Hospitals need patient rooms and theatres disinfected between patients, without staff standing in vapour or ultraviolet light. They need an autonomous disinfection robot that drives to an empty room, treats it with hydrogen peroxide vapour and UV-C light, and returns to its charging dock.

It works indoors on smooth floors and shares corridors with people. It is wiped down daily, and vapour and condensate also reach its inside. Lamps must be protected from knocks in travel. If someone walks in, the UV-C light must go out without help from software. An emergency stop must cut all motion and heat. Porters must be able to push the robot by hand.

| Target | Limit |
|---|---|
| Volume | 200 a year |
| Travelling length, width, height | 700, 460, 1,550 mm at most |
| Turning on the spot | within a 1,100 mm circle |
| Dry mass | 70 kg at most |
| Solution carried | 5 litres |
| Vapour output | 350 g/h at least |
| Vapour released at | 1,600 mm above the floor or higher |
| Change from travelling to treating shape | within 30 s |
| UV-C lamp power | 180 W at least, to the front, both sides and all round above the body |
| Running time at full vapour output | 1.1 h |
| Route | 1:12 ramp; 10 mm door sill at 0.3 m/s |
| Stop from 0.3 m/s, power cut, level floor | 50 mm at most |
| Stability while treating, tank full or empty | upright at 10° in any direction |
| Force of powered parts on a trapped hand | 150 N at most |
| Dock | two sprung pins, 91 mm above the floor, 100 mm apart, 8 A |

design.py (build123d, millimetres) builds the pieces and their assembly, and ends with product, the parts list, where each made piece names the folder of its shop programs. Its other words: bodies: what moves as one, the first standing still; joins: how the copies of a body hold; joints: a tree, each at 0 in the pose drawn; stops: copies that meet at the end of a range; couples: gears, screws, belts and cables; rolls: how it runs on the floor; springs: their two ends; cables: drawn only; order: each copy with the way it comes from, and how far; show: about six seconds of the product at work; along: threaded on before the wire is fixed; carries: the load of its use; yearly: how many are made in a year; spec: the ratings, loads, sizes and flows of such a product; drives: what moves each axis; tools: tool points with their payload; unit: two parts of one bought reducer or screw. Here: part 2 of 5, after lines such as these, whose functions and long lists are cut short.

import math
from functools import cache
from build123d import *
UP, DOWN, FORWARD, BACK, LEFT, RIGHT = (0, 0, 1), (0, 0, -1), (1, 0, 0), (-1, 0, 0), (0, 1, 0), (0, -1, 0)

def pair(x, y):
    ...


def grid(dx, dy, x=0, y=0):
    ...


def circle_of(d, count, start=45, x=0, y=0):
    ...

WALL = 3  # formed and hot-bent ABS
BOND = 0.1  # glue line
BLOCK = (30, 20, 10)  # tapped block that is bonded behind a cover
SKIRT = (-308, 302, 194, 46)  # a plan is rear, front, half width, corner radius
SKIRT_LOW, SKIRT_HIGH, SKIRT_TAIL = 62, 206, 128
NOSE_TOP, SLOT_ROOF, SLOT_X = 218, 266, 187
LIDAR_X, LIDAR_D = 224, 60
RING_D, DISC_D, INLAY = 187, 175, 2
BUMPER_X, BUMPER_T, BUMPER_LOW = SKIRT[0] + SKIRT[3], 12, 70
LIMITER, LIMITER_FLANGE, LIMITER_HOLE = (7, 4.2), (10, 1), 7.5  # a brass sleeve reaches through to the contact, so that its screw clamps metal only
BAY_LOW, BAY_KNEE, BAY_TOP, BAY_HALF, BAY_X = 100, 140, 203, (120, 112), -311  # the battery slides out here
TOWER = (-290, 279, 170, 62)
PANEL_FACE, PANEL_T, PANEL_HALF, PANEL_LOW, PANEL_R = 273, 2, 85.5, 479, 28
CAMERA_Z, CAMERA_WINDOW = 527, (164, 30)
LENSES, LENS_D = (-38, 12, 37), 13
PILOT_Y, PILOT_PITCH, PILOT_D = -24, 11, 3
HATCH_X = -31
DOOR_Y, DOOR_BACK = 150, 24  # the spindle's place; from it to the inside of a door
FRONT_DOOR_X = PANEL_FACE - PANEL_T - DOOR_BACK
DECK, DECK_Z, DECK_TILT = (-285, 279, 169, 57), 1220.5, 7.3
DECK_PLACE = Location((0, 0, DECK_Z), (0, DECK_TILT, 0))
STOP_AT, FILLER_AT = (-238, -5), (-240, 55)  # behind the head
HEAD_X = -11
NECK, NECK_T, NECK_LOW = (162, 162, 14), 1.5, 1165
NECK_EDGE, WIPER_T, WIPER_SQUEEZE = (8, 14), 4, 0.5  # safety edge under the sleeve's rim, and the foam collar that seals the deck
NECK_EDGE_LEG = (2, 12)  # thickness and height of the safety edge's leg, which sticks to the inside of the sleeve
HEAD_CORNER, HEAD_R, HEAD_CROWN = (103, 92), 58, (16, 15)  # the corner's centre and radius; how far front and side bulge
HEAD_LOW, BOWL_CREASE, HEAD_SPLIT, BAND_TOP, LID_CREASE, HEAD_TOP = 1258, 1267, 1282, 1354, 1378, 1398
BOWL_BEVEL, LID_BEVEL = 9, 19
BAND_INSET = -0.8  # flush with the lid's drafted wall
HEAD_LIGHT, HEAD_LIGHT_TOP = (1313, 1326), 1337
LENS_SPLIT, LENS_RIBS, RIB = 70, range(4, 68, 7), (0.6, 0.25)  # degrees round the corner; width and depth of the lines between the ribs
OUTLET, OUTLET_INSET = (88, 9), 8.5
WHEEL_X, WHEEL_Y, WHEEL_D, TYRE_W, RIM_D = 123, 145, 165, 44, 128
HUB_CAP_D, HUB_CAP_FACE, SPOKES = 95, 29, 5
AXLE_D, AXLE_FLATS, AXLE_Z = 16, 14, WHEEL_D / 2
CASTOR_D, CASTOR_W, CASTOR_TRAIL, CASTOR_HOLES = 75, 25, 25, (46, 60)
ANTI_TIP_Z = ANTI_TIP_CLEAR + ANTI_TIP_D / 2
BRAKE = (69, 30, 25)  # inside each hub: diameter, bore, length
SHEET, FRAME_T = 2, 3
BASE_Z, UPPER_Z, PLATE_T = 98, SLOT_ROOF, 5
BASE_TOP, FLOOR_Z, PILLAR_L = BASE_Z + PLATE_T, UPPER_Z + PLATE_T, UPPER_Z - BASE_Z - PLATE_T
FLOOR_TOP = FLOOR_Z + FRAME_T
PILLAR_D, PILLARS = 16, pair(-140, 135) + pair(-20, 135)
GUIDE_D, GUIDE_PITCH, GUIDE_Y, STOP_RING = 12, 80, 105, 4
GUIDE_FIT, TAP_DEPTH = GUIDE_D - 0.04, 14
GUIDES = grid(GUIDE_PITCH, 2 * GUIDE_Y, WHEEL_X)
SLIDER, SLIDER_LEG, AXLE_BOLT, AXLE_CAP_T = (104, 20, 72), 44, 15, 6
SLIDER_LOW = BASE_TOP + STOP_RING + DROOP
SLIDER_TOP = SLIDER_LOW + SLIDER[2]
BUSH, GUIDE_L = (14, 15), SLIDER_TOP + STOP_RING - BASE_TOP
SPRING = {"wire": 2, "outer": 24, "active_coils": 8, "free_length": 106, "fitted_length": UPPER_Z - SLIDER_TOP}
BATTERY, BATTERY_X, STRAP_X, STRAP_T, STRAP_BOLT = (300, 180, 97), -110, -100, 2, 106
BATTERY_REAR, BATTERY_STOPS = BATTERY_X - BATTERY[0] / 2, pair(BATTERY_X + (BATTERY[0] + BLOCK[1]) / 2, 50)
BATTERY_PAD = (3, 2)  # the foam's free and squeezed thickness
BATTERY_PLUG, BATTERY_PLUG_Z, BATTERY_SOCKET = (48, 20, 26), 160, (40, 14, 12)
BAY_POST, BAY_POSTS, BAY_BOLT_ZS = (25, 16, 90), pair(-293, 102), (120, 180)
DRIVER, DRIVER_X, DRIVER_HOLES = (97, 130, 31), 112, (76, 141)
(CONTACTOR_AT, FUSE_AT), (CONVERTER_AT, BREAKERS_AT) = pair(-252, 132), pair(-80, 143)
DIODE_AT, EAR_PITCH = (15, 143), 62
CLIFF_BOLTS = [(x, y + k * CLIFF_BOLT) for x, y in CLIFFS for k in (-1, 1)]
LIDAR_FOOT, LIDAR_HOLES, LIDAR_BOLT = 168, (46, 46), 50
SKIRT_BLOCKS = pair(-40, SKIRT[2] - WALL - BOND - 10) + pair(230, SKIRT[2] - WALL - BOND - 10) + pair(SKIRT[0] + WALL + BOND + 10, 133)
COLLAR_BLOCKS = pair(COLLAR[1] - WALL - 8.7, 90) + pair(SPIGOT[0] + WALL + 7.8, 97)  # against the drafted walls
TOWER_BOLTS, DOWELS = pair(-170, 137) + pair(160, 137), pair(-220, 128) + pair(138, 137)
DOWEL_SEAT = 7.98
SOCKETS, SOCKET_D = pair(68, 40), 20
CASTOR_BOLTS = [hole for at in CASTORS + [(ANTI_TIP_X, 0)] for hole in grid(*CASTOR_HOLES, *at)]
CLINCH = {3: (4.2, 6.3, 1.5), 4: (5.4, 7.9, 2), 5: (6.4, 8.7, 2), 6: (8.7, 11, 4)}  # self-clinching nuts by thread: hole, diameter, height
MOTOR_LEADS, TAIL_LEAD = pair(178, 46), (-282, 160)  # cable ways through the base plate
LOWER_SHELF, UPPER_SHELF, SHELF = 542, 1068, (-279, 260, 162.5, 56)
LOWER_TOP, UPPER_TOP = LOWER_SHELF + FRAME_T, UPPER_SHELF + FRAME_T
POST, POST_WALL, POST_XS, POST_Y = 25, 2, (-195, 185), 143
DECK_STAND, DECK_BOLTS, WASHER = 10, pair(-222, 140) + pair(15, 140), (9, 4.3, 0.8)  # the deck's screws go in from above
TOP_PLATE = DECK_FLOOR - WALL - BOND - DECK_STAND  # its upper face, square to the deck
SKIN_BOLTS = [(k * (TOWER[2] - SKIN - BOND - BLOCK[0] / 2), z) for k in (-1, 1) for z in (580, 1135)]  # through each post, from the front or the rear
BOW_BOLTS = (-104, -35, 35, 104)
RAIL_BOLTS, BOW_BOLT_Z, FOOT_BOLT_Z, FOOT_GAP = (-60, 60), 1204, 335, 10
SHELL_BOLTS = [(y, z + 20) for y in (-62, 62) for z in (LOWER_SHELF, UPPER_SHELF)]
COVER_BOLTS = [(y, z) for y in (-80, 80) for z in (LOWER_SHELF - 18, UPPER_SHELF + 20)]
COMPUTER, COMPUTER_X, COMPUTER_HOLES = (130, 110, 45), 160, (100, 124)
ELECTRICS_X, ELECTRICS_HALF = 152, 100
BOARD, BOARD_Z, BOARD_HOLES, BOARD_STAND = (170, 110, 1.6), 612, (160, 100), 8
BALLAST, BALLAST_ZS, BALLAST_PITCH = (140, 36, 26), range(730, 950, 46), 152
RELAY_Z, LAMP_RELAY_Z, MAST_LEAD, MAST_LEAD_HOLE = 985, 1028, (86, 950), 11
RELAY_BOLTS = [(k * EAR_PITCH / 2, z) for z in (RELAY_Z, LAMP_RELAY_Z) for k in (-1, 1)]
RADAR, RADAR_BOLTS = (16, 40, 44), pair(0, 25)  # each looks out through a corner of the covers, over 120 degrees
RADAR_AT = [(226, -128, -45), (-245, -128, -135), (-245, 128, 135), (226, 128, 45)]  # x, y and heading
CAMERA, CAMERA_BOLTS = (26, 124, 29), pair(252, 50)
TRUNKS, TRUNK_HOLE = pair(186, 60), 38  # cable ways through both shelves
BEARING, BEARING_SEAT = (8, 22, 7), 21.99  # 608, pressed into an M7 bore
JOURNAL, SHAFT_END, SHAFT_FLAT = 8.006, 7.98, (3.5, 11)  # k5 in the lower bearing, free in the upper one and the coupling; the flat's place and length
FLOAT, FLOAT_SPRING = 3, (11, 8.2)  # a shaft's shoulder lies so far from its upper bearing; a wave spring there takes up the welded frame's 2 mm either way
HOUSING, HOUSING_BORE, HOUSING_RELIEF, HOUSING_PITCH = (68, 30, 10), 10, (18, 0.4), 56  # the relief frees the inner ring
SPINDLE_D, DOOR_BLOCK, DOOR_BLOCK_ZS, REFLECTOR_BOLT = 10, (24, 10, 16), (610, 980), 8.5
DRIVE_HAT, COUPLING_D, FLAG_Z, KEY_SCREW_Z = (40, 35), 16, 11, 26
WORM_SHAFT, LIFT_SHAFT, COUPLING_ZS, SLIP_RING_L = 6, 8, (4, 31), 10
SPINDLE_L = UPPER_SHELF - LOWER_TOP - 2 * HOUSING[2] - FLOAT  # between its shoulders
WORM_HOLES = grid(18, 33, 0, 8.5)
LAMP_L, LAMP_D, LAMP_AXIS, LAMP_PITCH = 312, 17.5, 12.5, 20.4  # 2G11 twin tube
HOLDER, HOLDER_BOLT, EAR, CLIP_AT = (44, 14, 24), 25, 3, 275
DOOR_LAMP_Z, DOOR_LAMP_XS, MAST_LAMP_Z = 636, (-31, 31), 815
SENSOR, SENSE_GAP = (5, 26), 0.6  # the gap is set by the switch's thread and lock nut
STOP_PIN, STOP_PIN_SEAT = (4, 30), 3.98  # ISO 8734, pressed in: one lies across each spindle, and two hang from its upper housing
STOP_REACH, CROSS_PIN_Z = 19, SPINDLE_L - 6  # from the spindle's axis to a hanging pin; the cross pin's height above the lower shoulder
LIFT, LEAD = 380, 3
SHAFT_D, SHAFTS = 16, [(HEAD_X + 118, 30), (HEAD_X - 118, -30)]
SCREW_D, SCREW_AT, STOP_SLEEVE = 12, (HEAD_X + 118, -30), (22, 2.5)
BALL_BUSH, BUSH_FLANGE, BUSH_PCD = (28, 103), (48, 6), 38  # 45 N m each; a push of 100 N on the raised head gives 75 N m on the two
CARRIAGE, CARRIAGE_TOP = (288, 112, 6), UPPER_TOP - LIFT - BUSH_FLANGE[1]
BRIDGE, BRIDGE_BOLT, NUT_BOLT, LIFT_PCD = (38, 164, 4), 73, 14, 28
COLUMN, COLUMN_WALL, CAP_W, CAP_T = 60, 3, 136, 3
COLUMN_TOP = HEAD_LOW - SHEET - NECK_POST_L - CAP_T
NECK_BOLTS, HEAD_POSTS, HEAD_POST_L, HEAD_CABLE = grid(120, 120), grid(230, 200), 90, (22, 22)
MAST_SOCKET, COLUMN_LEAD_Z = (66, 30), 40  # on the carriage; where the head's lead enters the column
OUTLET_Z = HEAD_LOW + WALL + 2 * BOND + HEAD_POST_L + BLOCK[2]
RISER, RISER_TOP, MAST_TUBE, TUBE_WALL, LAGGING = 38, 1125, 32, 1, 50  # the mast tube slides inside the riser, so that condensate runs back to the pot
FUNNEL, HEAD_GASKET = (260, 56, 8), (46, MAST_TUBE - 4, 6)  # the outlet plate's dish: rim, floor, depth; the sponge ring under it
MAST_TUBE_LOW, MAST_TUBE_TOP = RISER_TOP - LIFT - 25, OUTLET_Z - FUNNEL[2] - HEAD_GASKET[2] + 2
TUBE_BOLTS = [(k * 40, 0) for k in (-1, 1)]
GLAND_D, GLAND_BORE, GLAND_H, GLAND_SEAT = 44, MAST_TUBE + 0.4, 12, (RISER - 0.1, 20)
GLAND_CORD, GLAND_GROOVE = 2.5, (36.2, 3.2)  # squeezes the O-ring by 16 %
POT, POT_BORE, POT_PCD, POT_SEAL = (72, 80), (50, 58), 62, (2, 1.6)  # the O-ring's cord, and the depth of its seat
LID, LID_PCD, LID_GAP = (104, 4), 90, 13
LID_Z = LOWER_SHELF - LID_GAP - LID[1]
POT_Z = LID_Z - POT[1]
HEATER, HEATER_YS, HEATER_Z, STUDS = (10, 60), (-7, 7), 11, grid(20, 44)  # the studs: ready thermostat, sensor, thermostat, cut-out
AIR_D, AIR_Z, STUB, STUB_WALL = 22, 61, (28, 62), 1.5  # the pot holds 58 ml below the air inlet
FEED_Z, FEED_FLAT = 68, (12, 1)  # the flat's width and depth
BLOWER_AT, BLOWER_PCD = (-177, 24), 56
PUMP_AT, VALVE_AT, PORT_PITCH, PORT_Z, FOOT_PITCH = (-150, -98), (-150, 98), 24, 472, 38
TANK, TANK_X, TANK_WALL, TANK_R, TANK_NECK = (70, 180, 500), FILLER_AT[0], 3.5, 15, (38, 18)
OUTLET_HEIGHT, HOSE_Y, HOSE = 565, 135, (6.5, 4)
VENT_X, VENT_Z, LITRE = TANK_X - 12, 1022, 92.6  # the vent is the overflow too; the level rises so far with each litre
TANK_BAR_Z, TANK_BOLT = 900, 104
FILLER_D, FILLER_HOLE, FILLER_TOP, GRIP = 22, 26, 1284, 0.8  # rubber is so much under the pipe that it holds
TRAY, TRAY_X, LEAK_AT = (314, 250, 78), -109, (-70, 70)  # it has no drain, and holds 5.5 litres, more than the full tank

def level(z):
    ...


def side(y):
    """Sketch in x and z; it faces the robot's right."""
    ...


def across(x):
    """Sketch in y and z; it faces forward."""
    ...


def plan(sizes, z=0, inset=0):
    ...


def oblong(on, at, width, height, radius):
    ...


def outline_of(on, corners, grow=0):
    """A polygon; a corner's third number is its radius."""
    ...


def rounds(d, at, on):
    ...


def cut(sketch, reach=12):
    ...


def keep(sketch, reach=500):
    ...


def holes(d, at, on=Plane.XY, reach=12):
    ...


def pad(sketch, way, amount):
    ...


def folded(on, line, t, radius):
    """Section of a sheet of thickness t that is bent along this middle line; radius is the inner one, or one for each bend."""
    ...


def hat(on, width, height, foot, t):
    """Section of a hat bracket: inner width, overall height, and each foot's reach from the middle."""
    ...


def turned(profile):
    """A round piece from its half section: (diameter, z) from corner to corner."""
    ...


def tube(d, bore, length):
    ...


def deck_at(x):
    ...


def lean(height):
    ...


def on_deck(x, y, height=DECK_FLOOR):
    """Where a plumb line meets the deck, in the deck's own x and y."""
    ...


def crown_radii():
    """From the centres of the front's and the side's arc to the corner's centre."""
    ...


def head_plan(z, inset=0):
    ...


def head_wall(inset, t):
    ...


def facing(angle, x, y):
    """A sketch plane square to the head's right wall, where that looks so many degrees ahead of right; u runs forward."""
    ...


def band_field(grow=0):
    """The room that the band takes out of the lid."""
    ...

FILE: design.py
def head_light_field(grow=0):
    """The light strip: slim across the front, with a taller end on each corner."""
    low, high = HEAD_LIGHT
    with BuildPart() as field:
        pad(oblong(across(140), [(0, (low + high) / 2)], 400, high - low + 2 * grow, 0), FORWARD, 60)
        end = [(-19, low, 5), (50, low), (50, HEAD_LIGHT_TOP), (-7, HEAD_LIGHT_TOP, 8)]
        with BuildPart(mode=Mode.PRIVATE) as corner:
            extrude(outline_of(facing(14, 116, -148), end, grow), amount=30, both=True)
            step = [(-7, HEAD_LIGHT_TOP, 4), (6, high, 4), (60, high), (60, BAND_TOP), (-30, BAND_TOP), (-30, HEAD_LIGHT_TOP)]
            cut(outline_of(facing(55, 151, -125), step, -grow), 30)
        add(corner.part)
        add(mirror(corner.part, Plane.XZ, mode=Mode.PRIVATE))
    return field.part


def make_head_band():
    with BuildPart() as band:
        add(head_wall(BAND_INSET, WALL))
        add(band_field(-2 * BOND), mode=Mode.INTERSECT)
        add(head_light_field(), mode=Mode.SUBTRACT)
    return band.part


def head_lens(keep_side):
    """The light strip's right half, cut where the corner lens meets the front one."""
    corner = facing(LENS_SPLIT, HEAD_CORNER[0], -HEAD_CORNER[1])
    with BuildPart() as lens:
        add(head_wall(BAND_INSET, WALL))
        add(head_light_field(-1.5 * BOND), mode=Mode.INTERSECT)
        split(bisect_by=Plane.XZ)
        split(bisect_by=Plane(corner.origin, z_dir=corner.x_dir * keep_side).offset(BOND))
    return lens.part


def make_front_head_lens():
    with BuildPart() as lens:
        add(head_lens(1))
        mirror(about=Plane.XZ)
    return lens.part


@cache
def make_right_head_lens():
    with BuildPart() as lines:
        for angle in LENS_RIBS:
            extrude(oblong(facing(angle, HEAD_CORNER[0], -HEAD_CORNER[1]), [(0, HEAD_LIGHT[1])], RIB[0], 40, 0), amount=2 * HEAD_R)
        add(head_wall(BAND_INSET - 1, 1 + RIB[1]), mode=Mode.INTERSECT)
    with BuildPart() as lens:
        add(head_lens(-1))
        add(lines.part, mode=Mode.SUBTRACT)
    return lens.part


def make_left_head_lens():
    with BuildPart() as lens:
        add(mirror(make_right_head_lens(), Plane.XZ, mode=Mode.PRIVATE))
    return lens.part


def lid_body(wall=0, past=0):
    slope = math.atan2(HEAD_TOP - LID_CREASE, LID_BEVEL)
    low = HEAD_SPLIT + BOND - past
    with BuildPart() as body:
        loft([head_plan(low, wall - lean(LID_CREASE - low)), head_plan(LID_CREASE - wall * math.tan(math.pi / 4 - slope / 2), wall),
              head_plan(HEAD_TOP - wall, LID_BEVEL + wall * math.tan(slope / 2))], ruled=True)
    return body.part


def outlet_slots():
    with BuildSketch(level(HEAD_TOP)) as outlets:
        for turn in range(4):
            crown, axis = crown_radii()[turn % 2], turn % 2
            radius, centre = crown + HEAD_R - OUTLET_INSET, HEAD_CORNER[axis] + HEAD_CROWN[axis] - crown
            sweep_angle = math.degrees(OUTLET[0] / radius)
            with BuildLine(mode=Mode.PRIVATE) as middle:
                CenterArc(Vector(centre, 0).rotate(Axis.Z, 90 * turn), radius, 90 * turn - sweep_angle / 2, sweep_angle)
            SlotArc(middle.edges()[0], OUTLET[1])
    return outlets.sketch


def make_head_lid():
    with BuildPart() as lid:
        add(lid_body())
        add(lid_body(WALL, 1), mode=Mode.SUBTRACT)
        add(band_field(), mode=Mode.SUBTRACT)
        cut(outlet_slots(), HEAD_TOP - LID_CREASE + 0.5)
    return lid.part


def bowl_body(wall=0, past=0):
    slope = math.atan2(BOWL_CREASE - HEAD_LOW, BOWL_BEVEL)
    top = HEAD_SPLIT - BOND + past
    inset = lambda z: wall - lean(LID_CREASE - HEAD_SPLIT) + 2 * lean(HEAD_SPLIT - z)
    with BuildPart() as body:
        loft([head_plan(HEAD_LOW + wall, inset(BOWL_CREASE) - wall + BOWL_BEVEL + wall * math.tan(slope / 2)),
              head_plan(BOWL_CREASE + wall * math.tan(math.pi / 4 - slope / 2), inset(BOWL_CREASE)), head_plan(top, inset(top))], ruled=True)
    return body.part


def make_head_bowl():
    with BuildPart() as bowl:
        add(bowl_body())
        add(bowl_body(WALL, 1), mode=Mode.SUBTRACT)
        holes(4.5, NECK_BOLTS + HEAD_POSTS, level(HEAD_LOW))
        holes(MAST_TUBE + 4, [(0, 0)], level(HEAD_LOW))
        holes(12, [HEAD_CABLE], level(HEAD_LOW))
    return bowl.part


def neck_plan(z, inset=0):
    length, width, radius = NECK
    return plan((-length / 2, length / 2, width / 2, radius), z, inset)


def make_neck_sleeve():
    length = NECK[0]
    with BuildPart() as sleeve:
        pad(neck_plan(NECK_LOW), UP, HEAD_LOW - SHEET - NECK_LOW)
        cut(neck_plan(NECK_LOW, NECK_T), 200)
        cut(oblong(across(-length / 2), [(0, NECK_LOW)], 0.3, 400, 0))  # welded seam
    return sleeve.part


def make_neck_flange():
    with BuildPart() as flange:
        pad(oblong(Plane.XY, [(0, 0)], *NECK), UP, SHEET)
        holes(4.5, NECK_BOLTS)
        cut(oblong(Plane.XY, [(0, 0)], 96, 96, 12))
    return flange.part


def make_neck_wiper():
    """It stands on the deck, and turns a spill away from the neck's opening."""
    length, width, radius = NECK
    slant = length / math.cos(math.radians(DECK_TILT))
    with BuildPart() as wiper:
        pad(oblong(Plane.XY, [(0, 0)], slant + 26, width + 26, radius + 13), UP, WIPER_T)
        cut(oblong(Plane.XY, [(0, 0)], slant - 2 * WIPER_SQUEEZE, width - 2 * WIPER_SQUEEZE, radius - WIPER_SQUEEZE))
    return wiper.part


def outlet_line():
    return head_plan(0, WALL + 1.5 * BOND - lean(LID_CREASE - OUTLET_Z - WALL))


def funnel_body(wall=0, back=0):
    """The outlet plate's underside; back is the depth of the solid above its flat rim."""
    rim, floor, depth = FUNNEL
    with BuildPart() as body:
        add(turned([(0, wall - depth), (floor, wall - depth), (rim, wall), (2 * rim, wall), (2 * rim, wall + back), (0, wall + back)]))
    return body.part


def make_outlet_plate():
    """Shuts off the top of the head as a chamber that feeds the four outlets, and drains into the mast tube."""
    with BuildPart() as plate:
        add(funnel_body(0, WALL))
        add(funnel_body(WALL, 1), mode=Mode.SUBTRACT)
        keep(outlet_line(), 20)
        holes(HEAD_GASKET[1], [(0, 0)])
    return plate.part


def make_cover_block():
    with BuildPart() as block:
        pad(oblong(Plane.XY, [(0, 0)], *BLOCK[:2], 0), UP, BLOCK[2])
        holes(4, [(0, 0)])
    return block.part


# ---- Chassis
def ears(at, turn=False):
    return [(at[0] + k * EAR_PITCH / 2 * turn, at[1] + k * EAR_PITCH / 2 * (not turn)) for k in (-1, 1)]


UNIT_BOLTS = grid(*DRIVER_HOLES, DRIVER_X) + ears(CONVERTER_AT, True) + ears(BREAKERS_AT, True) + [hole for at in (CONTACTOR_AT, FUSE_AT, DIODE_AT) for hole in ears(at)]


def make_base_plate():
    with BuildPart() as plate:
        pad(plan(SKIRT, 0, 5), UP, PLATE_T)
        cut(oblong(Plane.XY, pair(WHEEL_X, WHEEL_Y - TYRE_W / 2 + 46), WHEEL_D + 7, 100, 4))
        cut(oblong(Plane.XY, pair(WHEEL_X, GUIDE_Y), SLIDER_LEG + 4, 52, 4))
        holes(6.6, PILLARS + GUIDES + BAY_POSTS)
        holes(CLINCH[6][0], CASTOR_BOLTS)
        holes(16, MOTOR_LEADS + [TAIL_LEAD])
        holes(4.5, SKIRT_BLOCKS + BATTERY_STOPS)
        holes(5, pair(STRAP_X, STRAP_BOLT))
        holes(4, UNIT_BOLTS + pair(LIDAR_X, LIDAR_BOLT))
        holes(3, CLIFF_BOLTS)
    return plate.part


def make_upper_plate():
    half = [(294, 190, 44), (100, 190, 10), (70, 150, 10), (-200, 150, 20), (-281, 116, 10)]
    with BuildPart() as plate:
        pad(outline_of(Plane.XY, half + [(x, -y, r) for x, y, r in reversed(half)]), UP, PLATE_T)
        cut(oblong(Plane.XY, [(-130, 0)], 250, 220, 30))
        cut(oblong(Plane.XY, [(132, 0)], 86, 160, 12))
        holes(6.6, PILLARS + GUIDES)
        holes(4.5, COLLAR_BLOCKS)
        holes(10, pair(COMPUTER_X + COMPUTER_HOLES[0] / 2, COMPUTER_HOLES[1] / 2))
        holes(CLINCH[6][0], TOWER_BOLTS)
        holes(DOWEL_SEAT, DOWELS)
        holes(SOCKET_D, SOCKETS)
    return plate.part


def make_slot_wall():
    """Seen from ahead, hanging from y = 0."""
    height = UPPER_Z - SKIRT_HIGH - 1
    with BuildPart() as wall:
        pad(oblong(Plane.XY, [(0, -height / 2)], 2 * (SKIRT[2] - 0.5), height, 0), UP, SHEET)
    return wall.part


def tapped_ends(length):
    for z in (0, length):
        holes(6, [(0, 0)], level(z), TAP_DEPTH)


def make_pillar():
    with BuildPart() as pillar:
        pad(rounds(PILLAR_D, [(0, 0)], Plane.XY), UP, PILLAR_L)
        tapped_ends(PILLAR_L)
    return pillar.part


def make_guide_rod():
    d, step = GUIDE_FIT, GUIDE_L
    with BuildPart() as rod:
        add(turned([(0, 0), (d - 1, 0), (d, 0.5), (d, step), (PILLAR_D - 1, step), (PILLAR_D, step + 0.5), (PILLAR_D, PILLAR_L - 0.5), (PILLAR_D - 1, PILLAR_L), (0, PILLAR_L)]))
        tapped_ends(PILLAR_L)
    return rod.part


def make_slider():
    """About the wheel's axle."""
    length, width, _ = SLIDER
    low, top, foot = SLIDER_LOW - AXLE_Z, SLIDER_TOP - AXLE_Z, 0.5 - AXLE_FLATS / 2
    half = [(SLIDER_LEG / 2, foot), (SLIDER_LEG / 2, low, 4.5), (length / 2, low, 1), (length / 2, top, 1)]
    with BuildPart() as slider:
        extrude(outline_of(side(0), half + [(-c[0], *c[1:]) for c in reversed(half)]), amount=width / 2, both=True)
        cut(oblong(side(0), [(0, -8)], AXLE_D + 0.2, AXLE_FLATS + 16, 4.5))
        cut(oblong(side(0), [(0, (low + top) / 2)], 48, SLIDER[2] - 20, 8))
        holes(BUSH[0], [(k * GUIDE_PITCH / 2, 0) for k in (-1, 1)], level(top), SLIDER[2] + 1)
        holes(5, [(k * AXLE_BOLT, 0) for k in (-1, 1)], level(foot), 14)
    return slider.part


def make_axle_cap():
    with BuildPart() as cap:
        pad(oblong(Plane.XY, [(0, 0)], SLIDER_LEG, SLIDER[1], 0), UP, AXLE_CAP_T)
        holes(5.5, [(k * AXLE_BOLT, 0) for k in (-1, 1)])
    return cap.part


def make_spring():
    return tube(SPRING["outer"], SPRING["outer"] - 2 * SPRING["wire"], SPRING["fitted_length"])


def make_stop_ring():
    return tube(19, GUIDE_D - 0.2, STOP_RING)


def make_hatch_post():
    """About its foot screw; it guides the battery in and carries the hatch."""
    (length, width, height), rear = BAY_POST, BAY_X - BAY_POSTS[0][0]
    with BuildPart() as post_:
        pad(oblong(Plane.XY, [(rear + length / 2, 0)], length, width, 0), UP, height)
        holes(6, [(0, 0)], reach=TAP_DEPTH)
        holes(4, [(0, z - BASE_TOP) for z in BAY_BOLT_ZS], across(rear))
    return post_.part


def make_battery_strap():
    with BuildPart() as strap:
        extrude(hat(across(0), BATTERY[1] + 2, BATTERY[2] + BATTERY_PAD[1] + STRAP_T, STRAP_BOLT + 10, STRAP_T), amount=30, both=True)
        holes(5.5, pair(0, STRAP_BOLT))
    return strap.part


def make_lidar_bracket():
    height = LIDAR_FOOT - BASE_TOP
    with BuildPart() as bracket:
        extrude(hat(across(0), 72, height, LIDAR_BOLT + 9, SHEET), amount=30, both=True)
        holes(4.5, pair(0, LIDAR_BOLT))
        holes(3.4, grid(*LIDAR_HOLES), level(height))
    return bracket.part


# ---- Tower frame
def flange(x, rise, length, y, width, t=FRAME_T):
    """A tab bent up (rise > 0) or down at the end of a shelf; x is its outer face."""
    way = math.copysign(1, x)
    mid = x - way * t / 2
    extrude(folded(side(y), [(mid - way * length, t / 2), (mid, t / 2), (mid, rise)], t, t), amount=width / 2, both=True)


def make_tower_floor():
    rear = TOWER[0] + WALL + FOOT_GAP
    half = [(250, 157, 40), (-222, 157, 20), (-260, 120, 6), (-260, 80)]
    with BuildPart() as floor:
        pad(outline_of(Plane.XY, half + [(c[0], -c[1], *c[2:]) for c in reversed(half)]), UP, FRAME_T)
        flange(rear, FOOT_BOLT_Z + 14 - FLOOR_Z, 20, 0, 160)
        cut(oblong(Plane.XY, [(-38, 0)], 164, 222, 24))
        cut(oblong(Plane.XY, [(POST_XS[0], 0)], 90, 180, 20))
        cut(oblong(Plane.XY, [(COMPUTER_X, 0)], 100, 80, 16))
        holes(14, PILLARS + GUIDES)
        holes(6.6, TOWER_BOLTS)
        holes(8.3, DOWELS)
        holes(SOCKET_D + 12, SOCKETS)
        holes(CLINCH[3][0], grid(*COMPUTER_HOLES, COMPUTER_X))
        holes(CLINCH[5][0], [(y, FOOT_BOLT_Z - FLOOR_Z) for y in RAIL_BOLTS], across(rear))
    return floor.part


def post(x):
    """Drilled for the skin's screws on both hands, so that right and left are alike."""
    length = deck_at(x) + (TOP_PLATE - FRAME_T) / math.cos(math.radians(DECK_TILT)) - FLOOR_TOP
    with BuildPart() as tube_:
        pad(oblong(Plane.XY, [(0, 0)], POST, POST, 2), UP, length + 5)
        cut(oblong(Plane.XY, [(0, 0)], POST - 2 * POST_WALL, POST - 2 * POST_WALL, 0), 2 * length)
        holes(4.5, [(y - math.copysign(POST_Y, y), z - FLOOR_TOP) for y, z in SKIN_BOLTS], across(0), POST)
        split(bisect_by=Plane(Location((0, 0, length), (0, DECK_TILT, 0))), keep=Keep.BOTTOM)
    return tube_.part


def make_rear_post():
    return post(POST_XS[0])


def make_front_post():
    return post(POST_XS[1])


DOORS = [Location((HATCH_X, -DOOR_Y, 0)), Location((HATCH_X, DOOR_Y, 0), (0, 0, 180)), Location((FRONT_DOOR_X, 0, 0), (0, 0, 90))]  # right, left, front
RADARS = [Location((x, y, UPPER_TOP), (0, 0, heading)) for x, y, heading in RADAR_AT]
HOUSING_BOLTS = [(k * HOUSING_PITCH / 2, 0) for k in (-1, 1)]
DOOR_STOPS = [(k * STOP_REACH, STOP_PIN[0]) for k in (1, -1)]  # in a housing: shut and open
SCREW_BOLTS = [(SCREW_AT[0], SCREW_AT[1] + x) for x, _ in HOUSING_BOLTS]


def at_units(units, points):
    return [tuple((unit * Location(point)).position)[:2] for unit in units for point in points]


def shelf(z, rear_rise):
    """What both shelves have: tabs for front shell and rear cover, and holes for posts, door bearings and cables."""
    front, rear = PANEL_FACE - PANEL_T - WALL - BOND, TOWER[0] + WALL
    with BuildPart() as plate:
        pad(plan(SHELF), UP, FRAME_T)
        flange(rear, rear_rise, 12, 0, 184)
        for y, _ in SHELL_BOLTS[::2]:
            flange(front, 30, 12, y, 28)
        cut(oblong(Plane.XY, [at for x in POST_XS for at in pair(x, POST_Y)], POST + 0.4, POST + 0.4, 1.5))
        holes(4.5, at_units(DOORS, HOUSING_BOLTS))
        holes(TRUNK_HOLE, TRUNKS)
        holes(CLINCH[3][0], [(y, height - z) for y, height in SHELL_BOLTS if abs(height - z) < 30], across(front))
        holes(CLINCH[4][0], [(y, height - z) for y, height in COVER_BOLTS if abs(height - z) < 30], across(rear))
    return plate.part


def make_lower_shelf():
    with BuildPart() as plate:
        add(shelf(LOWER_SHELF, -28))
        holes(RISER + 6, [(HEAD_X, 0)])
        holes(17, [SCREW_AT])
        cut(oblong(Plane.XY, pair((TANK_X + VENT_X) / 2, HOSE_Y), 30, 16, 7))
        holes(6.6, SHAFTS)
        holes(4.5, SCREW_BOLTS + circle_of(LID_PCD, 4, x=HEAD_X))
        holes(3.4, CAMERA_BOLTS + circle_of(BLOWER_PCD, 3, 90, *BLOWER_AT) + [(x + k * FOOT_PITCH / 2, y) for x, y in (PUMP_AT, VALVE_AT) for k in (-1, 1)])
        cut(oblong(Plane.XY, pair(75, 110), 120, 64, 12) + oblong(Plane.XY, pair(-55, 80), 110, 44, 12))
        cut(oblong(Plane.XY, [(TANK_X, 0)], 36, 130, 12))
    return plate.part


def make_upper_shelf():
    with BuildPart() as plate:
        add(shelf(UPPER_SHELF, 30))
        cut(oblong(Plane.XY, [(HEAD_X, 0)], CARRIAGE[0] + 8, 128, 6))
        for door in DOORS:
            cut(oblong(Plane(door), [(0, -15)], 12, 42, 5.9))  # the spindle slides in here
        holes(FILLER_D + 6, [FILLER_AT])
        holes(CLINCH[3][0], at_units(RADARS, RADAR_BOLTS))
        holes(CLINCH[4][0], [at for x, _ in SHAFTS for at in pair(x, BRIDGE_BOLT)])
        cut(oblong(Plane.XY, pair(80, 117), 120, 50, 12) + oblong(Plane.XY, pair(-122, 116), 90, 44, 12))
    return plate.part


def make_top_plate():
    """Square to the deck, its underside on z = 0."""
    back = (DECK_PLACE * Location((0, 0, TOP_PLATE - FRAME_T))).inverse()
    rear, tilt = TOWER[0] + WALL + FRAME_T / 2, math.radians(DECK_TILT)
    knee = (rear - (TOP_PLATE - FRAME_T / 2) * math.sin(tilt)) / math.cos(tilt)
    tip = (back * Location((rear, 0, BOW_BOLT_Z - 12))).position
    with BuildPart() as plate:
        pad(plan((-276, 235, 160, 36)), UP, FRAME_T)
        extrude(folded(side(0), [(-270, FRAME_T / 2), (knee, FRAME_T / 2), (tip.X, tip.Z)], FRAME_T, FRAME_T), amount=114, both=True)
        cut(oblong(Plane.XY, [(0, 0)], 350, 244, 20))
        holes(CLINCH[4][0], DECK_BOLTS)
        holes(50, [STOP_AT])
        holes(FILLER_D + 6, [on_deck(*FILLER_AT, TOP_PLATE)])
        holes(CLINCH[5][0], [(y, BOW_BOLT_Z) for y in BOW_BOLTS], Plane(back * across(rear).location))
    return plate.part


def make_electrics_panel():
    """Seen from ahead, at its height above the floor."""
    with BuildPart() as panel:
        pad(oblong(Plane.XY, [(0, (LOWER_TOP + UPPER_SHELF) / 2)], 2 * ELECTRICS_HALF, UPPER_SHELF - LOWER_TOP, 0), UP, SHEET)
        cut(oblong(Plane.XY, [(0, BALLAST_ZS[2])], 116, 200, 12) + oblong(Plane.XY, [(0, BOARD_Z)], 130, 80, 12))
        holes(CLINCH[3][0], grid(*BOARD_HOLES, 0, BOARD_Z) + [(k * BALLAST_PITCH / 2, z) for k in (-1, 1) for z in BALLAST_ZS])
        holes(CLINCH[4][0], RELAY_BOLTS)
        holes(MAST_LEAD_HOLE, [MAST_LEAD])
        holes(SENSOR[0], [(0, CARRIAGE_TOP - 3 + up) for up in (0, LIFT)])
    return panel.part


def make_tank_bar():
    with BuildPart() as bar:
        pad(oblong(Plane.XY, [(0, 0)], 2 * POST_Y - POST, 25, 0), UP, PLATE_T)
        holes(5, [(k * TANK_BOLT, 0) for k in (-1, 1)])
    return bar.part


# ---- Doors
def make_bearing_housing():
    """It stands on z = 0 and its seat opens upward."""
    length, width, height = HOUSING
    with BuildPart() as housing:
        pad(oblong(Plane.XY, [(0, 0)], length, width, 0), UP, height)
        holes(BEARING_SEAT, [(0, 0)], level(height), BEARING[2])
        chamfer(housing.faces().sort_by(Axis.Z)[-1].inner_wires()[0].edges(), 0.5)
        holes(HOUSING_RELIEF[0], [(0, 0)], level(height), BEARING[2] + HOUSING_RELIEF[1])
        holes(HOUSING_BORE, [(0, 0)])
        holes(4, HOUSING_BOLTS)
        holes(STOP_PIN_SEAT, DOOR_STOPS)
    return housing.part


def journals(d, low, body, high):
    """A shaft of diameter d from 0 to body. The lower 608 bearing is pressed on; the upper one slides on the plain end."""
    end = lambda z, way: [(SHAFT_END, z - 0.5 * way), (SHAFT_END - 1, z), (0, z)]
    return turned([*end(-low, -1)[::-1], (SHAFT_END, -BEARING[2] - 0.3), (JOURNAL, -BEARING[2]), (JOURNAL, 0), (d, 0), (d, body), (SHAFT_END, body), *end(body + high, 1)])


def make_spindle():
    high = FLOAT + HOUSING[2] + FRAME_T + 17
    with BuildPart() as spindle:
        add(journals(SPINDLE_D, BEARING[2] + 1, SPINDLE_L, high))
        cut(oblong(level(SPINDLE_L + high), [(SHAFT_FLAT[0] + 2, 0)], 4, SPINDLE_D, 0), SHAFT_FLAT[1])
        holes(STOP_PIN_SEAT, [(0, CROSS_PIN_Z)], across(0))
    return spindle.part


def make_door_block():
    width, back, height = DOOR_BLOCK
    with BuildPart() as block:
        pad(oblong(side(back), [(0, 0)], width, height, 0), RIGHT, back + DOOR_BACK - BOND)
        holes(SPINDLE_D + 0.05, [(0, 0)])
        holes(4, [(0, 0)], side(back), back)
        holes(3, [(k * REFLECTOR_BOLT, 0) for k in (-1, 1)], side(back), 8)
    return block.part


def reflector(line, lamps):
    face, (low, high) = side(DOOR_BLOCK[1]), DOOR_BLOCK_ZS
    with BuildPart() as mirror_:
        pad(folded(level(low - 14), [(x, y + DOOR_BLOCK[1] + SHEET / 2) for x, y in line], SHEET, 3 * SHEET), UP, high - low + 26)
        holes(3.4, [(k * REFLECTOR_BOLT, z) for k in (-1, 1) for z in DOOR_BLOCK_ZS], face)
        holes(5, [(0, z) for z in DOOR_BLOCK_ZS], face)
        holes(CLINCH[3][0], [(x + k * HOLDER_BOLT, DOOR_LAMP_Z + HOLDER[1] / 2) for x in lamps for k in (-1, 1)] + [(x - HOLDER_BOLT, DOOR_LAMP_Z + CLIP_AT) for x in lamps], face)
    return mirror_.part


def make_side_reflector():
    return reflector([(-77, 10), (-67, 0), (67, 0), (77, 10)], DOOR_LAMP_XS)


def make_front_reflector():
    return reflector([(-30, 0), (30, 0)], [0])


def drive_bracket(y, length):
    width, height = DRIVE_HAT
    with BuildPart() as bracket:
        extrude(hat(side(y), width, height, HOUSING_PITCH / 2 + 8, SHEET), amount=length / 2, both=True)
        holes(4.5, HOUSING_BOLTS)
    return bracket.part


def make_door_motor_bracket():
    with BuildPart() as bracket:
        add(drive_bracket(8.5, 45))
        holes(11, [(0, 0)], level(DRIVE_HAT[1]))
        holes(3.4, WORM_HOLES, level(DRIVE_HAT[1]))
        holes(SENSOR[0], [(0, FLAG_Z)], across(0), 30)
    return bracket.part


def coupling(screw_zs):
    """Over a shaft's end below and the motor's shaft above; z is from the shelf."""
    (low, high), d = COUPLING_ZS, COUPLING_D
    with BuildPart() as sleeve:
        add(turned([(0, low), (d - 1, low), (d, low + 0.5), (d, high - 0.5), (d - 1, high), (0, high)]))
        holes(BEARING[0], [(0, 0)], reach=high)
        holes(4, [(0, z) for z in screw_zs], across(d), d)
    return sleeve.part


def make_door_coupling():
    """It grips the motor's shaft by a tolerance ring, which slips when a door is shoved."""
    return coupling([FLAG_Z])


# ---- Lift
def make_lift_coupling():
    return coupling([FLAG_Z, KEY_SCREW_Z])


def make_lift_motor_bracket():
    with BuildPart() as bracket:
        add(drive_bracket(0, 40))
        holes(22.3, [(0, 0)], level(DRIVE_HAT[1]))
        holes(3.4, circle_of(LIFT_PCD, 4), level(DRIVE_HAT[1]))
        holes(6, [(0, FLAG_Z), (0, KEY_SCREW_Z - 1)], across(0), 30)  # ways in for the key
    return bracket.part


def make_bridge():
    """Across the upper shelf's slot; the rear one is the front one turned round."""
    with BuildPart() as bridge:
        pad(oblong(Plane.XY, [(0, 0)], *BRIDGE[:2], 4), UP, BRIDGE[2])
        holes(6.6, [(0, SHAFTS[0][1])])
        holes(14, [(0, SCREW_AT[1])])
        holes(4.5, pair(0, BRIDGE_BOLT) + [(0, y) for _, y in SCREW_BOLTS])
    return bridge.part


def make_carriage():
    screw = (SCREW_AT[0] - HEAD_X, SCREW_AT[1])
    with BuildPart() as carriage:
        pad(oblong(Plane.XY, [(0, 0)], *CARRIAGE[:2], 10), UP, CARRIAGE[2])
        for x, y in SHAFTS:
            holes(BALL_BUSH[0], [(x - HEAD_X, y)])
            holes(4, circle_of(BUSH_PCD, 4, 45, x - HEAD_X, y))
        holes(14, [screw])
        holes(4.5, circle_of(2 * NUT_BOLT, 2, 0, *screw))
        holes(LAGGING + 3, [(0, 0)])
        holes(SOCKET_D, [MAST_SOCKET])
    return carriage.part


def make_column():
    """A polished square tube that is the mast's reflector too; z is from the carriage."""
    length, lamp = COLUMN_TOP - CARRIAGE_TOP, MAST_LAMP_Z - CARRIAGE_TOP
    with BuildPart() as column:
        pad(oblong(Plane.XY, [(0, 0)], COLUMN, COLUMN, 0), UP, length)
        cut(oblong(Plane.XY, [(0, 0)], COLUMN - 2 * COLUMN_WALL, COLUMN - 2 * COLUMN_WALL, 0), length)
        for turn in range(4):
            face = Plane(Location((0, 0, 0), (0, 0, 90 * turn)) * side(COLUMN / 2).location)
            holes(3, [(k * HOLDER_BOLT, lamp + HOLDER[1] / 2) for k in (-1, 1)] + [(-HOLDER_BOLT, lamp + CLIP_AT)], face, COLUMN_WALL + 1)
        holes(6, [(HEAD_CABLE[1], COLUMN_LEAD_Z)], across(COLUMN / 2), COLUMN_WALL + 1)
    return column.part


def make_column_cap():
    with BuildPart() as cap:
        pad(oblong(Plane.XY, [(0, 0)], CAP_W, CAP_W, 8), UP, CAP_T)
        holes(MAST_TUBE + 2, [(0, 0)])
        holes(CLINCH[4][0], TUBE_BOLTS)
        holes(6, [HEAD_CABLE])
        holes(4.5, NECK_BOLTS)
    return cap.part


def make_stop_sleeve():
    d, wall = STOP_SLEEVE
    return tube(d, d - 2 * wall, CARRIAGE_TOP + BUSH_FLANGE[1] - BALL_BUSH[1] - LOWER_TOP)


# ---- Liquid and vapour
def make_mast_tube():
    bore, length = MAST_TUBE - 2 * TUBE_WALL, MAST_TUBE_TOP - MAST_TUBE_LOW
    return turned([(bore, 0), (MAST_TUBE - 1, 0), (MAST_TUBE, 2), (MAST_TUBE, length), (bore, length)])  # a lead-in for the gland's seal

def make_tube_flange():
    """Welded round the mast tube, which hangs by it from the column cap."""
    with BuildPart() as flange_:
        with BuildSketch():
            Circle(MAST_TUBE / 2 + 6)
            SlotCenterToCenter(2 * TUBE_BOLTS[1][0], 14)
        extrude(amount=CAP_T)
        holes(MAST_TUBE + 0.2, [(0, 0)])
        holes(5, TUBE_BOLTS)
    return flange_.part


def make_gland():
    """It caps the riser, whose end is z = 0."""
    (seat_d, depth), d, bore = GLAND_SEAT, GLAND_D, GLAND_BORE
    with BuildPart() as gland:
        add(turned([(seat_d, 0), (seat_d, 1 - depth), (seat_d + 2, -depth), (d, -depth), (d, GLAND_H), (bore + 2, GLAND_H), (bore, GLAND_H - 1), (bore, 0)]))
        holes(GLAND_GROOVE[0], [(0, 0)], level(GLAND_H / 2), GLAND_GROOVE[1] / 2)
    return gland.part


def make_riser():
    return tube(RISER, RISER - 2 * TUBE_WALL, RISER_TOP - LID_Z)


def make_evaporator_pot():
    """Aluminium carries the heaters' 16 W/cm2 up to the wet floor with a drop of 8 K."""
    (d, height), (bore, depth) = POT, POT_BORE
    with BuildPart() as pot:
        add(turned([(0, 0), (d - 2, 0), (d, 1), (d, height), (bore, height), (bore, height - depth), (0, height - depth)]))
        holes(bore + 2 * POT_SEAL[0], [(0, 0)], level(height), POT_SEAL[1])
        holes(4, circle_of(POT_PCD, 4), level(height), 10)
        holes(4, STUDS, level(0), 7)
        holes(4, [(0, y) for y in HEATER_YS], level(0), HEATER_Z)
        holes(HEATER[0], [(y, HEATER_Z) for y in HEATER_YS], across(0), d)
        holes(AIR_D, [(0, AIR_Z)], across(-d / 2), 18)
        cut(oblong(side(-d / 2), [(0, FEED_Z)], d, FEED_FLAT[0], 0), FEED_FLAT[1])
        holes(5, [(0, FEED_Z)], side(-d / 2))
    return pot.part


def make_evaporator_lid():
    with BuildPart() as lid:
        add(tube(LID[0], RISER + 0.2, LID[1]))
        holes(4.5, circle_of(POT_PCD, 4))
        holes(4, circle_of(LID_PCD, 4))
    return lid.part


def make_air_stub():
    return tube(AIR_D, AIR_D - 2 * STUB_WALL, STUB[1] - STUB[0])


def tank_body(wall=0):
    length, width, height = TANK
    with BuildPart() as body:
        pad(oblong(level(wall), [(0, 0)], length - 2 * wall, width - 2 * wall, 0), UP, height - 2 * wall)
        fillet(body.edges(), TANK_R - wall)
        pad(rounds(TANK_NECK[0] - 2 * wall, [(0, FILLER_AT[1])], level(height - 10)), UP, 10 + TANK_NECK[1] - wall)
        if wall:
            fillet(body.faces().filter_by(Axis.Z).sort_by(Axis.Z)[-2].inner_wires()[0].edges(), wall)
    return body.part


def make_tank():
    with BuildPart() as tank:
        add(tank_body())
        add(tank_body(TANK_WALL), mode=Mode.SUBTRACT)
        holes(FILLER_HOLE, [(0, FILLER_AT[1])], level(TANK[2] + TANK_NECK[1]), 6)
        holes(6, [(0, OUTLET_HEIGHT - LOWER_TOP)], side(0), TANK[1])
        holes(6, [(VENT_X - TANK_X, VENT_Z - LOWER_TOP)], side(TANK[1] / 2))
    return tank.part


def make_tank_strap():
    with BuildPart() as strap:
        extrude(hat(across(0), TANK[1] + 1, TANK[0] + STRAP_T, TANK_BOLT + 10, STRAP_T), amount=15, both=True)
        holes(5.5, pair(0, TANK_BOLT))
    return strap.part


def make_filler_pipe():
    return tube(FILLER_D, FILLER_D - 2 * TUBE_WALL, FILLER_TOP - LOWER_TOP - TANK[2])


def tray_body(wall=0, past=0):
    length, width, height = TRAY
    with BuildPart() as body:
        extrude(plan((-length / 2, length / 2, width / 2, 24), height + past, wall - past * math.tan(math.radians(5))), amount=wall - height - past, taper=5)
    return body.part


def make_drip_tray():
    with BuildPart() as tray:
        add(tray_body())
        add(tray_body(INLAY, 1), mode=Mode.SUBTRACT)
    return tray.part


def make_control_board():
    with BuildPart() as board:
        pad(oblong(Plane.XY, [(0, 0)], *BOARD[:2], 0), UP, BOARD[2])
        holes(3.2, grid(*BOARD_HOLES))
    return board.part


def make_hub_motor_stator():
    """z runs outward along the axle, from the tyre's middle."""
    shoulder, web = GUIDE_Y + SLIDER[1] / 2 - WHEEL_Y, BRAKE[2] - 15.9
    with BuildPart() as stator:
        add(turned([(7, shoulder - 25), (AXLE_D, shoulder - 25), (AXLE_D, shoulder), (24, shoulder), (24, -22.1), (AXLE_D, -22.1), (AXLE_D, -15.9), (30, -15.9), (30, web), (70, web), (70, -13), (106, -13),
                    (106, 13), (30, 13), (30, 15.9), (AXLE_D, 15.9), (AXLE_D, 20), (0, 20), (0, 0), (7, 0)]))
        extrude(oblong(level(shoulder), pair(0, AXLE_FLATS / 2 + 5), 30, 10, 0), amount=-30, mode=Mode.SUBTRACT)
    return stator.part


def make_hub_motor_rotor():
    bore, half = AXLE_D + 0.1, TYRE_W / 2
    return turned([(0, half + 2), (HUB_CAP_D + 6, half + 2), (RIM_D - 12, half - 3), (RIM_D, half - 3), (RIM_D, 3 - half), (60, -half), (bore, -half), (bore, -16), (108, -16), (108, 16), (bore, 16), (bore, 21), (0, 21)])


def make_tyre():
    half = TYRE_W / 2
    with BuildPart() as tyre:
        revolve(outline_of(Plane.XZ, [(RIM_D / 2, -half), (WHEEL_D / 2, -half, 16), (WHEEL_D / 2, half, 16), (RIM_D / 2, half)]), Axis.Z)
        with BuildSketch(level(0)) as notches:  # tread blocks on both shoulders
            with PolarLocations(WHEEL_D / 2 - 1, 30, 6):
                Rectangle(10, 2.5)
        for z in (9, -half):
            extrude(Pos(0, 0, z) * notches.sketch, amount=half - 9, mode=Mode.SUBTRACT)
    return tyre.part


def make_hub_cap():
    low = TYRE_W / 2 + 2
    with BuildPart() as cap:
        add(turned([(0, low), (HUB_CAP_D, low), (HUB_CAP_D, HUB_CAP_FACE - 1), (HUB_CAP_D - 4, HUB_CAP_FACE), (0, HUB_CAP_FACE)]))
        with BuildSketch(level(low)):
            with PolarLocations(35, SPOKES, -90):
                Rectangle(34, 4)
        extrude(amount=10, mode=Mode.SUBTRACT)
    return cap.part


def make_castor_plate():
    with BuildPart() as plate:
        pad(oblong(Plane.XY, [(0, 0)], CASTOR_HOLES[0] + 14, CASTOR_HOLES[1] + 14, 6), DOWN, 2.5)
        holes(6.6, grid(*CASTOR_HOLES))
        add(turned([(0, -2.5), (36, -2.5), (44, -6.9), (10, -6.9), (10, -14.1), (15, -14.1), (12, -16.5), (0, -16.5)]))  # upper race and king pin
    return plate.part


def make_castor_fork():
    axle = (-CASTOR_TRAIL, CASTOR_D / 2 - BASE_Z)
    with BuildPart() as fork:
        extrude(folded(across(0), [(-16.25, -80), (-16.25, -12.75), (16.25, -12.75), (16.25, -80)], 2.5, 3), amount=50, both=True)
        keep(outline_of(side(0), [(23, -11), (23, -20), (axle[0] + 6, axle[1] - 11, 4), (axle[0] - 11, axle[1] - 10, 8), (-24, -11)]), 30)
        add(turned([(0, -11.5), (46, -11.5), (44, -7), (0, -7)]))  # lower race
        holes(10.2, [(0, 0)], reach=20)
        extrude(rounds(8, [axle], side(0)), amount=23, both=True)
        with BuildSketch(side(-17.5), side(21.5)):
            with Locations(axle):
                RegularPolygon(6.5, 6, major_radius=False)
        extrude(amount=4)
    return fork.part


def castor_wheel(d):
    with BuildPart() as wheel:
        revolve(outline_of(Plane.XZ, [(4.1, -14.8), (9, -14.8), (9, -10), (18, -10), (19, -CASTOR_W / 2), (d / 2, -CASTOR_W / 2, 5), (d / 2, CASTOR_W / 2, 5),
                                      (19, CASTOR_W / 2), (18, 10), (9, 10), (9, 14.8), (4.1, 14.8)]), Axis.Z)
    return wheel.part


def make_anti_tip_fork():
    axle = ANTI_TIP_Z - BASE_Z
    with BuildPart() as fork:
        extrude(oblong(across(0), [(k * 16.25, axle / 2 - 5) for k in (-1, 1)], 2.5, 10 - axle, 0), amount=30, both=True)
        keep(outline_of(side(0), [(28, 0), (9, axle - 10, 6), (-9, axle - 10, 6), (-28, 0)]), 30)
        pad(oblong(Plane.XY, [(0, 0)], CASTOR_HOLES[0] + 14, CASTOR_HOLES[1] + 14, 6), DOWN, 2.5)
        holes(6.6, grid(*CASTOR_HOLES))
        extrude(rounds(8, [(0, axle)], side(0)), amount=20, both=True)
    return fork.part


def boxed(size, bolts=(), hole=4.5, foot=SHEET, fins=0):
    """A cased unit on a foot plate that reaches to its bolt holes."""
    with BuildPart() as case:
        pad(oblong(Plane.XY, [(0, 0)], *size[:2], 3), UP, size[2])
        if bolts:
            reach = [max(size[k], 2 * max(at[k] for at in bolts) + 2.2 * hole) for k in (0, 1)]
            pad(oblong(Plane.XY, [(0, 0)], *reach, 3), UP, foot)
            holes(hole, bolts)
        if fins:
            cut(oblong(level(size[2]), [((k - (fins - 1) / 2) * size[0] / (fins + 1), 0) for k in range(fins)], 4, size[1] + 2, 0), 5)
    return case.part


def make_battery():
    with BuildPart() as battery:
        Box(*BATTERY, align=(Align.CENTER, Align.CENTER, Align.MIN))
        fillet(battery.edges(), 4)
        cut(oblong(across(-BATTERY[0] / 2), [(0, BATTERY_PLUG_Z - BASE_TOP)], *BATTERY_SOCKET[:2], 3), BATTERY_SOCKET[2])
    return battery.part


def make_battery_plug():
    with BuildPart() as plug:
        add(boxed(BATTERY_PLUG))
        pad(oblong(Plane.XY, [(0, 0)], *BATTERY_SOCKET[:2], 3), DOWN, BATTERY_SOCKET[2])
    return plug.part


def make_contact_sleeve():
    """Its flange lies on z = 0, the inside of the skirt."""
    (d, bore), (flange_d, flange_t), end = LIMITER, LIMITER_FLANGE, -(WALL + BOND + BUMPER_T)
    return turned([(bore, end), (d, end), (d, 0), (flange_d, 0), (flange_d, flange_t), (bore, flange_t)])


def panel_socket():
    return turned([(0, -14), (SOCKET_D, -14), (SOCKET_D, 0), (26, 0), (26, 10), (15, 10), (15, 2), (0, 2)])


def cable_plug():
    return turned([(0, 2), (15, 2), (15, 10), (25, 10), (25, 36), (15, 50), (0, 50)])


def make_stop_pin():
    d, length = STOP_PIN
    return turned([(0, 0), (d - 0.4, 0), (d, 0.6), (d, length - 0.6), (d - 0.4, length), (0, length)])


def make_lidar_body():
    with BuildPart() as body:
        pad(oblong(Plane.XY, [(0, 0)], LIDAR_D, LIDAR_D, 5), UP, NOSE_TOP - 1 - LIDAR_FOOT)
        holes(3, grid(*LIDAR_HOLES), reach=6)
    return body.part


def make_lidar_window():
    low, high = NOSE_TOP - 1 - LIDAR_FOOT, SLOT_ROOF - 6 - LIDAR_FOOT
    return turned([(0, low), (LIDAR_D - 1, low), (LIDAR_D - 8, high - 2), (LIDAR_D - 12, high), (0, high)])


def make_camera():
    length, width, height = CAMERA
    front, top = PANEL_FACE - 7, LOWER_SHELF - CAMERA_Z
    with BuildPart() as camera:
        pad(oblong(across(front), [(0, top - 3 - height / 2)], width, height, 7), BACK, length)
        pad(rounds(LENS_D - 0.6, [(y, 0) for y in LENSES], across(front)), FORWARD, 6.7)
        pad(rounds(PILOT_D - 0.6, pair(PILOT_Y, PILOT_PITCH / 2), across(front)), FORWARD, 6.7)
        pad(rounds(8, CAMERA_BOLTS, level(top)), DOWN, 4)
        holes(3, CAMERA_BOLTS, level(top), 8)
    return camera.part


def make_worm_gearbox():
    """The shaft points down from the face on z = 0; the motor lies toward +y."""
    with BuildPart() as gearbox:
        pad(oblong(Plane.XY, [(0, 8.5)], 32, 46, 3), UP, 25)
        pad(rounds(10, [(0, 0)], Plane.XY), DOWN, 0.8)
        pad(rounds(24.4, [(0, 12.5)], side(31.5)), LEFT, 31)
        pad(rounds(10, [(0, 12.5)], side(62.5)), LEFT, 2.4)
        holes(6.1, [(0, 0)], reach=22)
        holes(3, WORM_HOLES, reach=5)
    return gearbox.part


def motor_shaft(d, out, inside, flat):
    with BuildPart() as shaft:
        add(turned([(0, -out), (d - 0.8, -out), (d, 0.4 - out), (d, inside), (0, inside)]))
        cut(oblong(level(-out), [(flat, 0)], d, d, 0), out - 3)
    return shaft.part


def make_lift_gearbox():
    with BuildPart() as gearbox:
        add(turned([(8.1, -2), (22, -2), (22, 0), (36, 0), (36, 33), (35.6, 33), (35.6, 90), (32, 90), (32, 104), (0, 104), (0, 12), (8.1, 12)]))
        holes(3, circle_of(LIFT_PCD, 4), reach=6)
    return gearbox.part


def make_lead_screw():
    low = HOUSING[2] + FRAME_T + 15
    with BuildPart() as shaft:
        add(journals(SCREW_D, low, UPPER_TOP + BRIDGE[2] - LOWER_TOP - HOUSING[2] - FLOAT, FLOAT + BEARING[2] + 2))
        cut(oblong(level(-low), [(0, SHAFT_FLAT[0] + 2)], SCREW_D, 4, 0), SHAFT_FLAT[1])
    return shaft.part


def make_lead_nut():
    with BuildPart() as nut:
        add(turned([(SCREW_D + 0.1, 0), (36, 0), (36, -6), (21, -6), (21, -28), (SCREW_D + 0.1, -28)]))
        holes(4, circle_of(2 * NUT_BOLT, 2, 0), reach=6)
    return nut.part


def make_lift_shaft():
    with BuildPart() as shaft:
        add(turned([(0, 0), (SHAFT_D - 1, 0), (SHAFT_D, 0.5), (SHAFT_D, UPPER_TOP - LOWER_TOP - 0.5), (SHAFT_D - 1, UPPER_TOP - LOWER_TOP), (0, UPPER_TOP - LOWER_TOP)]))
        tapped_ends(UPPER_TOP - LOWER_TOP)
    return shaft.part


def make_ball_bush():
    (d, length), (flange_d, t), bore = BALL_BUSH, BUSH_FLANGE, SHAFT_D + 0.04
    with BuildPart() as bush:
        add(turned([(bore, t), (flange_d, t), (flange_d, 0), (d, 0), (d, t - length), (bore, t - length)]))
        holes(4.5, circle_of(BUSH_PCD, 4), reach=t)
        holes(7.5, circle_of(BUSH_PCD, 4), level(t), 4.1)
    return bush.part


def make_neck_edge():
    """It tapers, and so leads the sleeve back into the wiper; its stiff leg keeps it upright when it is pressed."""
    (width, height), (leg_t, leg_h) = NECK_EDGE, NECK_EDGE_LEG
    with BuildPart() as edge:
        loft([neck_plan(NECK_LOW - height, width / 2), neck_plan(NECK_LOW)], ruled=True)
        pad(neck_plan(NECK_LOW, NECK_T), UP, leg_h)
        cut(neck_plan(NECK_LOW + leg_h, NECK_T + leg_t), leg_h)
        cut(neck_plan(NECK_LOW, width), 2 * height)
    return edge.part


def make_lamp_holder():
    """It lies on z = 0 and the lamp points to +y."""
    width, depth, height = HOLDER
    with BuildPart() as holder:
        pad(outline_of(side(0), [(-width / 2, 0), (width / 2, 0), (width / 2, height, 10), (-width / 2, height, 10)]), LEFT, depth)
        pad(oblong(Plane.XY, [(0, depth / 2)], 2 * HOLDER_BOLT + 8, depth, 2), UP, EAR)
        holes(3.4, [(k * HOLDER_BOLT, depth / 2) for k in (-1, 1)])
        holes(2.3, lamp_pins(), side(depth), 8)
    return holder.part


def lamp_pins():
    return [(11 * k - 16.5, LAMP_AXIS) for k in range(4)]


def make_lamp():
    start = HOLDER[1]
    with BuildPart() as lamp:
        pad(oblong(side(start), [(0, LAMP_AXIS)], 43.6, 22, 10), LEFT, 28)
        pad(rounds(2.3, lamp_pins(), side(start)), RIGHT, 6.5)
        pad(rounds(LAMP_D, [(k * LAMP_PITCH / 2, LAMP_AXIS) for k in (-1, 1)], side(start)), LEFT, LAMP_L)
        fillet(lamp.faces().group_by(Axis.Y)[-1].edges(), 4)
        extrude(rounds(8, [(start + LAMP_L - 14, LAMP_AXIS)], across(0)), amount=5, both=True)  # the bridge between the tubes
    return lamp.part


def make_lamp_clip():
    x, top = (LAMP_PITCH + LAMP_D) / 2 + 0.75, LAMP_AXIS + LAMP_D / 2 + 0.75
    with BuildPart() as clip:
        extrude(folded(side(0), [(-x, 0), (-x, top), (x, top), (x, 0)], 1.5, LAMP_D / 2 - 0.1), amount=5, both=True)
        pad(oblong(Plane.XY, [(HOLDER_BOLT - 1, 0)], 10, 10, 0), UP, EAR)
        holes(3.4, [(HOLDER_BOLT, 0)])
    return clip.part


def make_blower():
    """About its own axis, at the outlet's height; it hangs by three posts."""
    top, (_, y) = LOWER_SHELF - POT_Z - AIR_Z, BLOWER_AT
    with BuildPart() as blower:
        extrude(rounds(74, [(0, 0)], Plane.XY), amount=16, both=True)
        pad(rounds(30, [(0, 0)], Plane.XY), UP, 30)
        pad(rounds(AIR_D, [(-y, 0)], across(0)), FORWARD, 56)
        pad(rounds(8, circle_of(BLOWER_PCD, 3, 90), Plane.XY), UP, top)
        holes(3, circle_of(BLOWER_PCD, 3, 90), level(top), 8)
        holes(68, [(0, 0)], reach=10)
        holes(26, [(0, 0)], level(-16))
        holes(AIR_D - 3, [(-y, 0)], across(30), 30)
    return blower.part
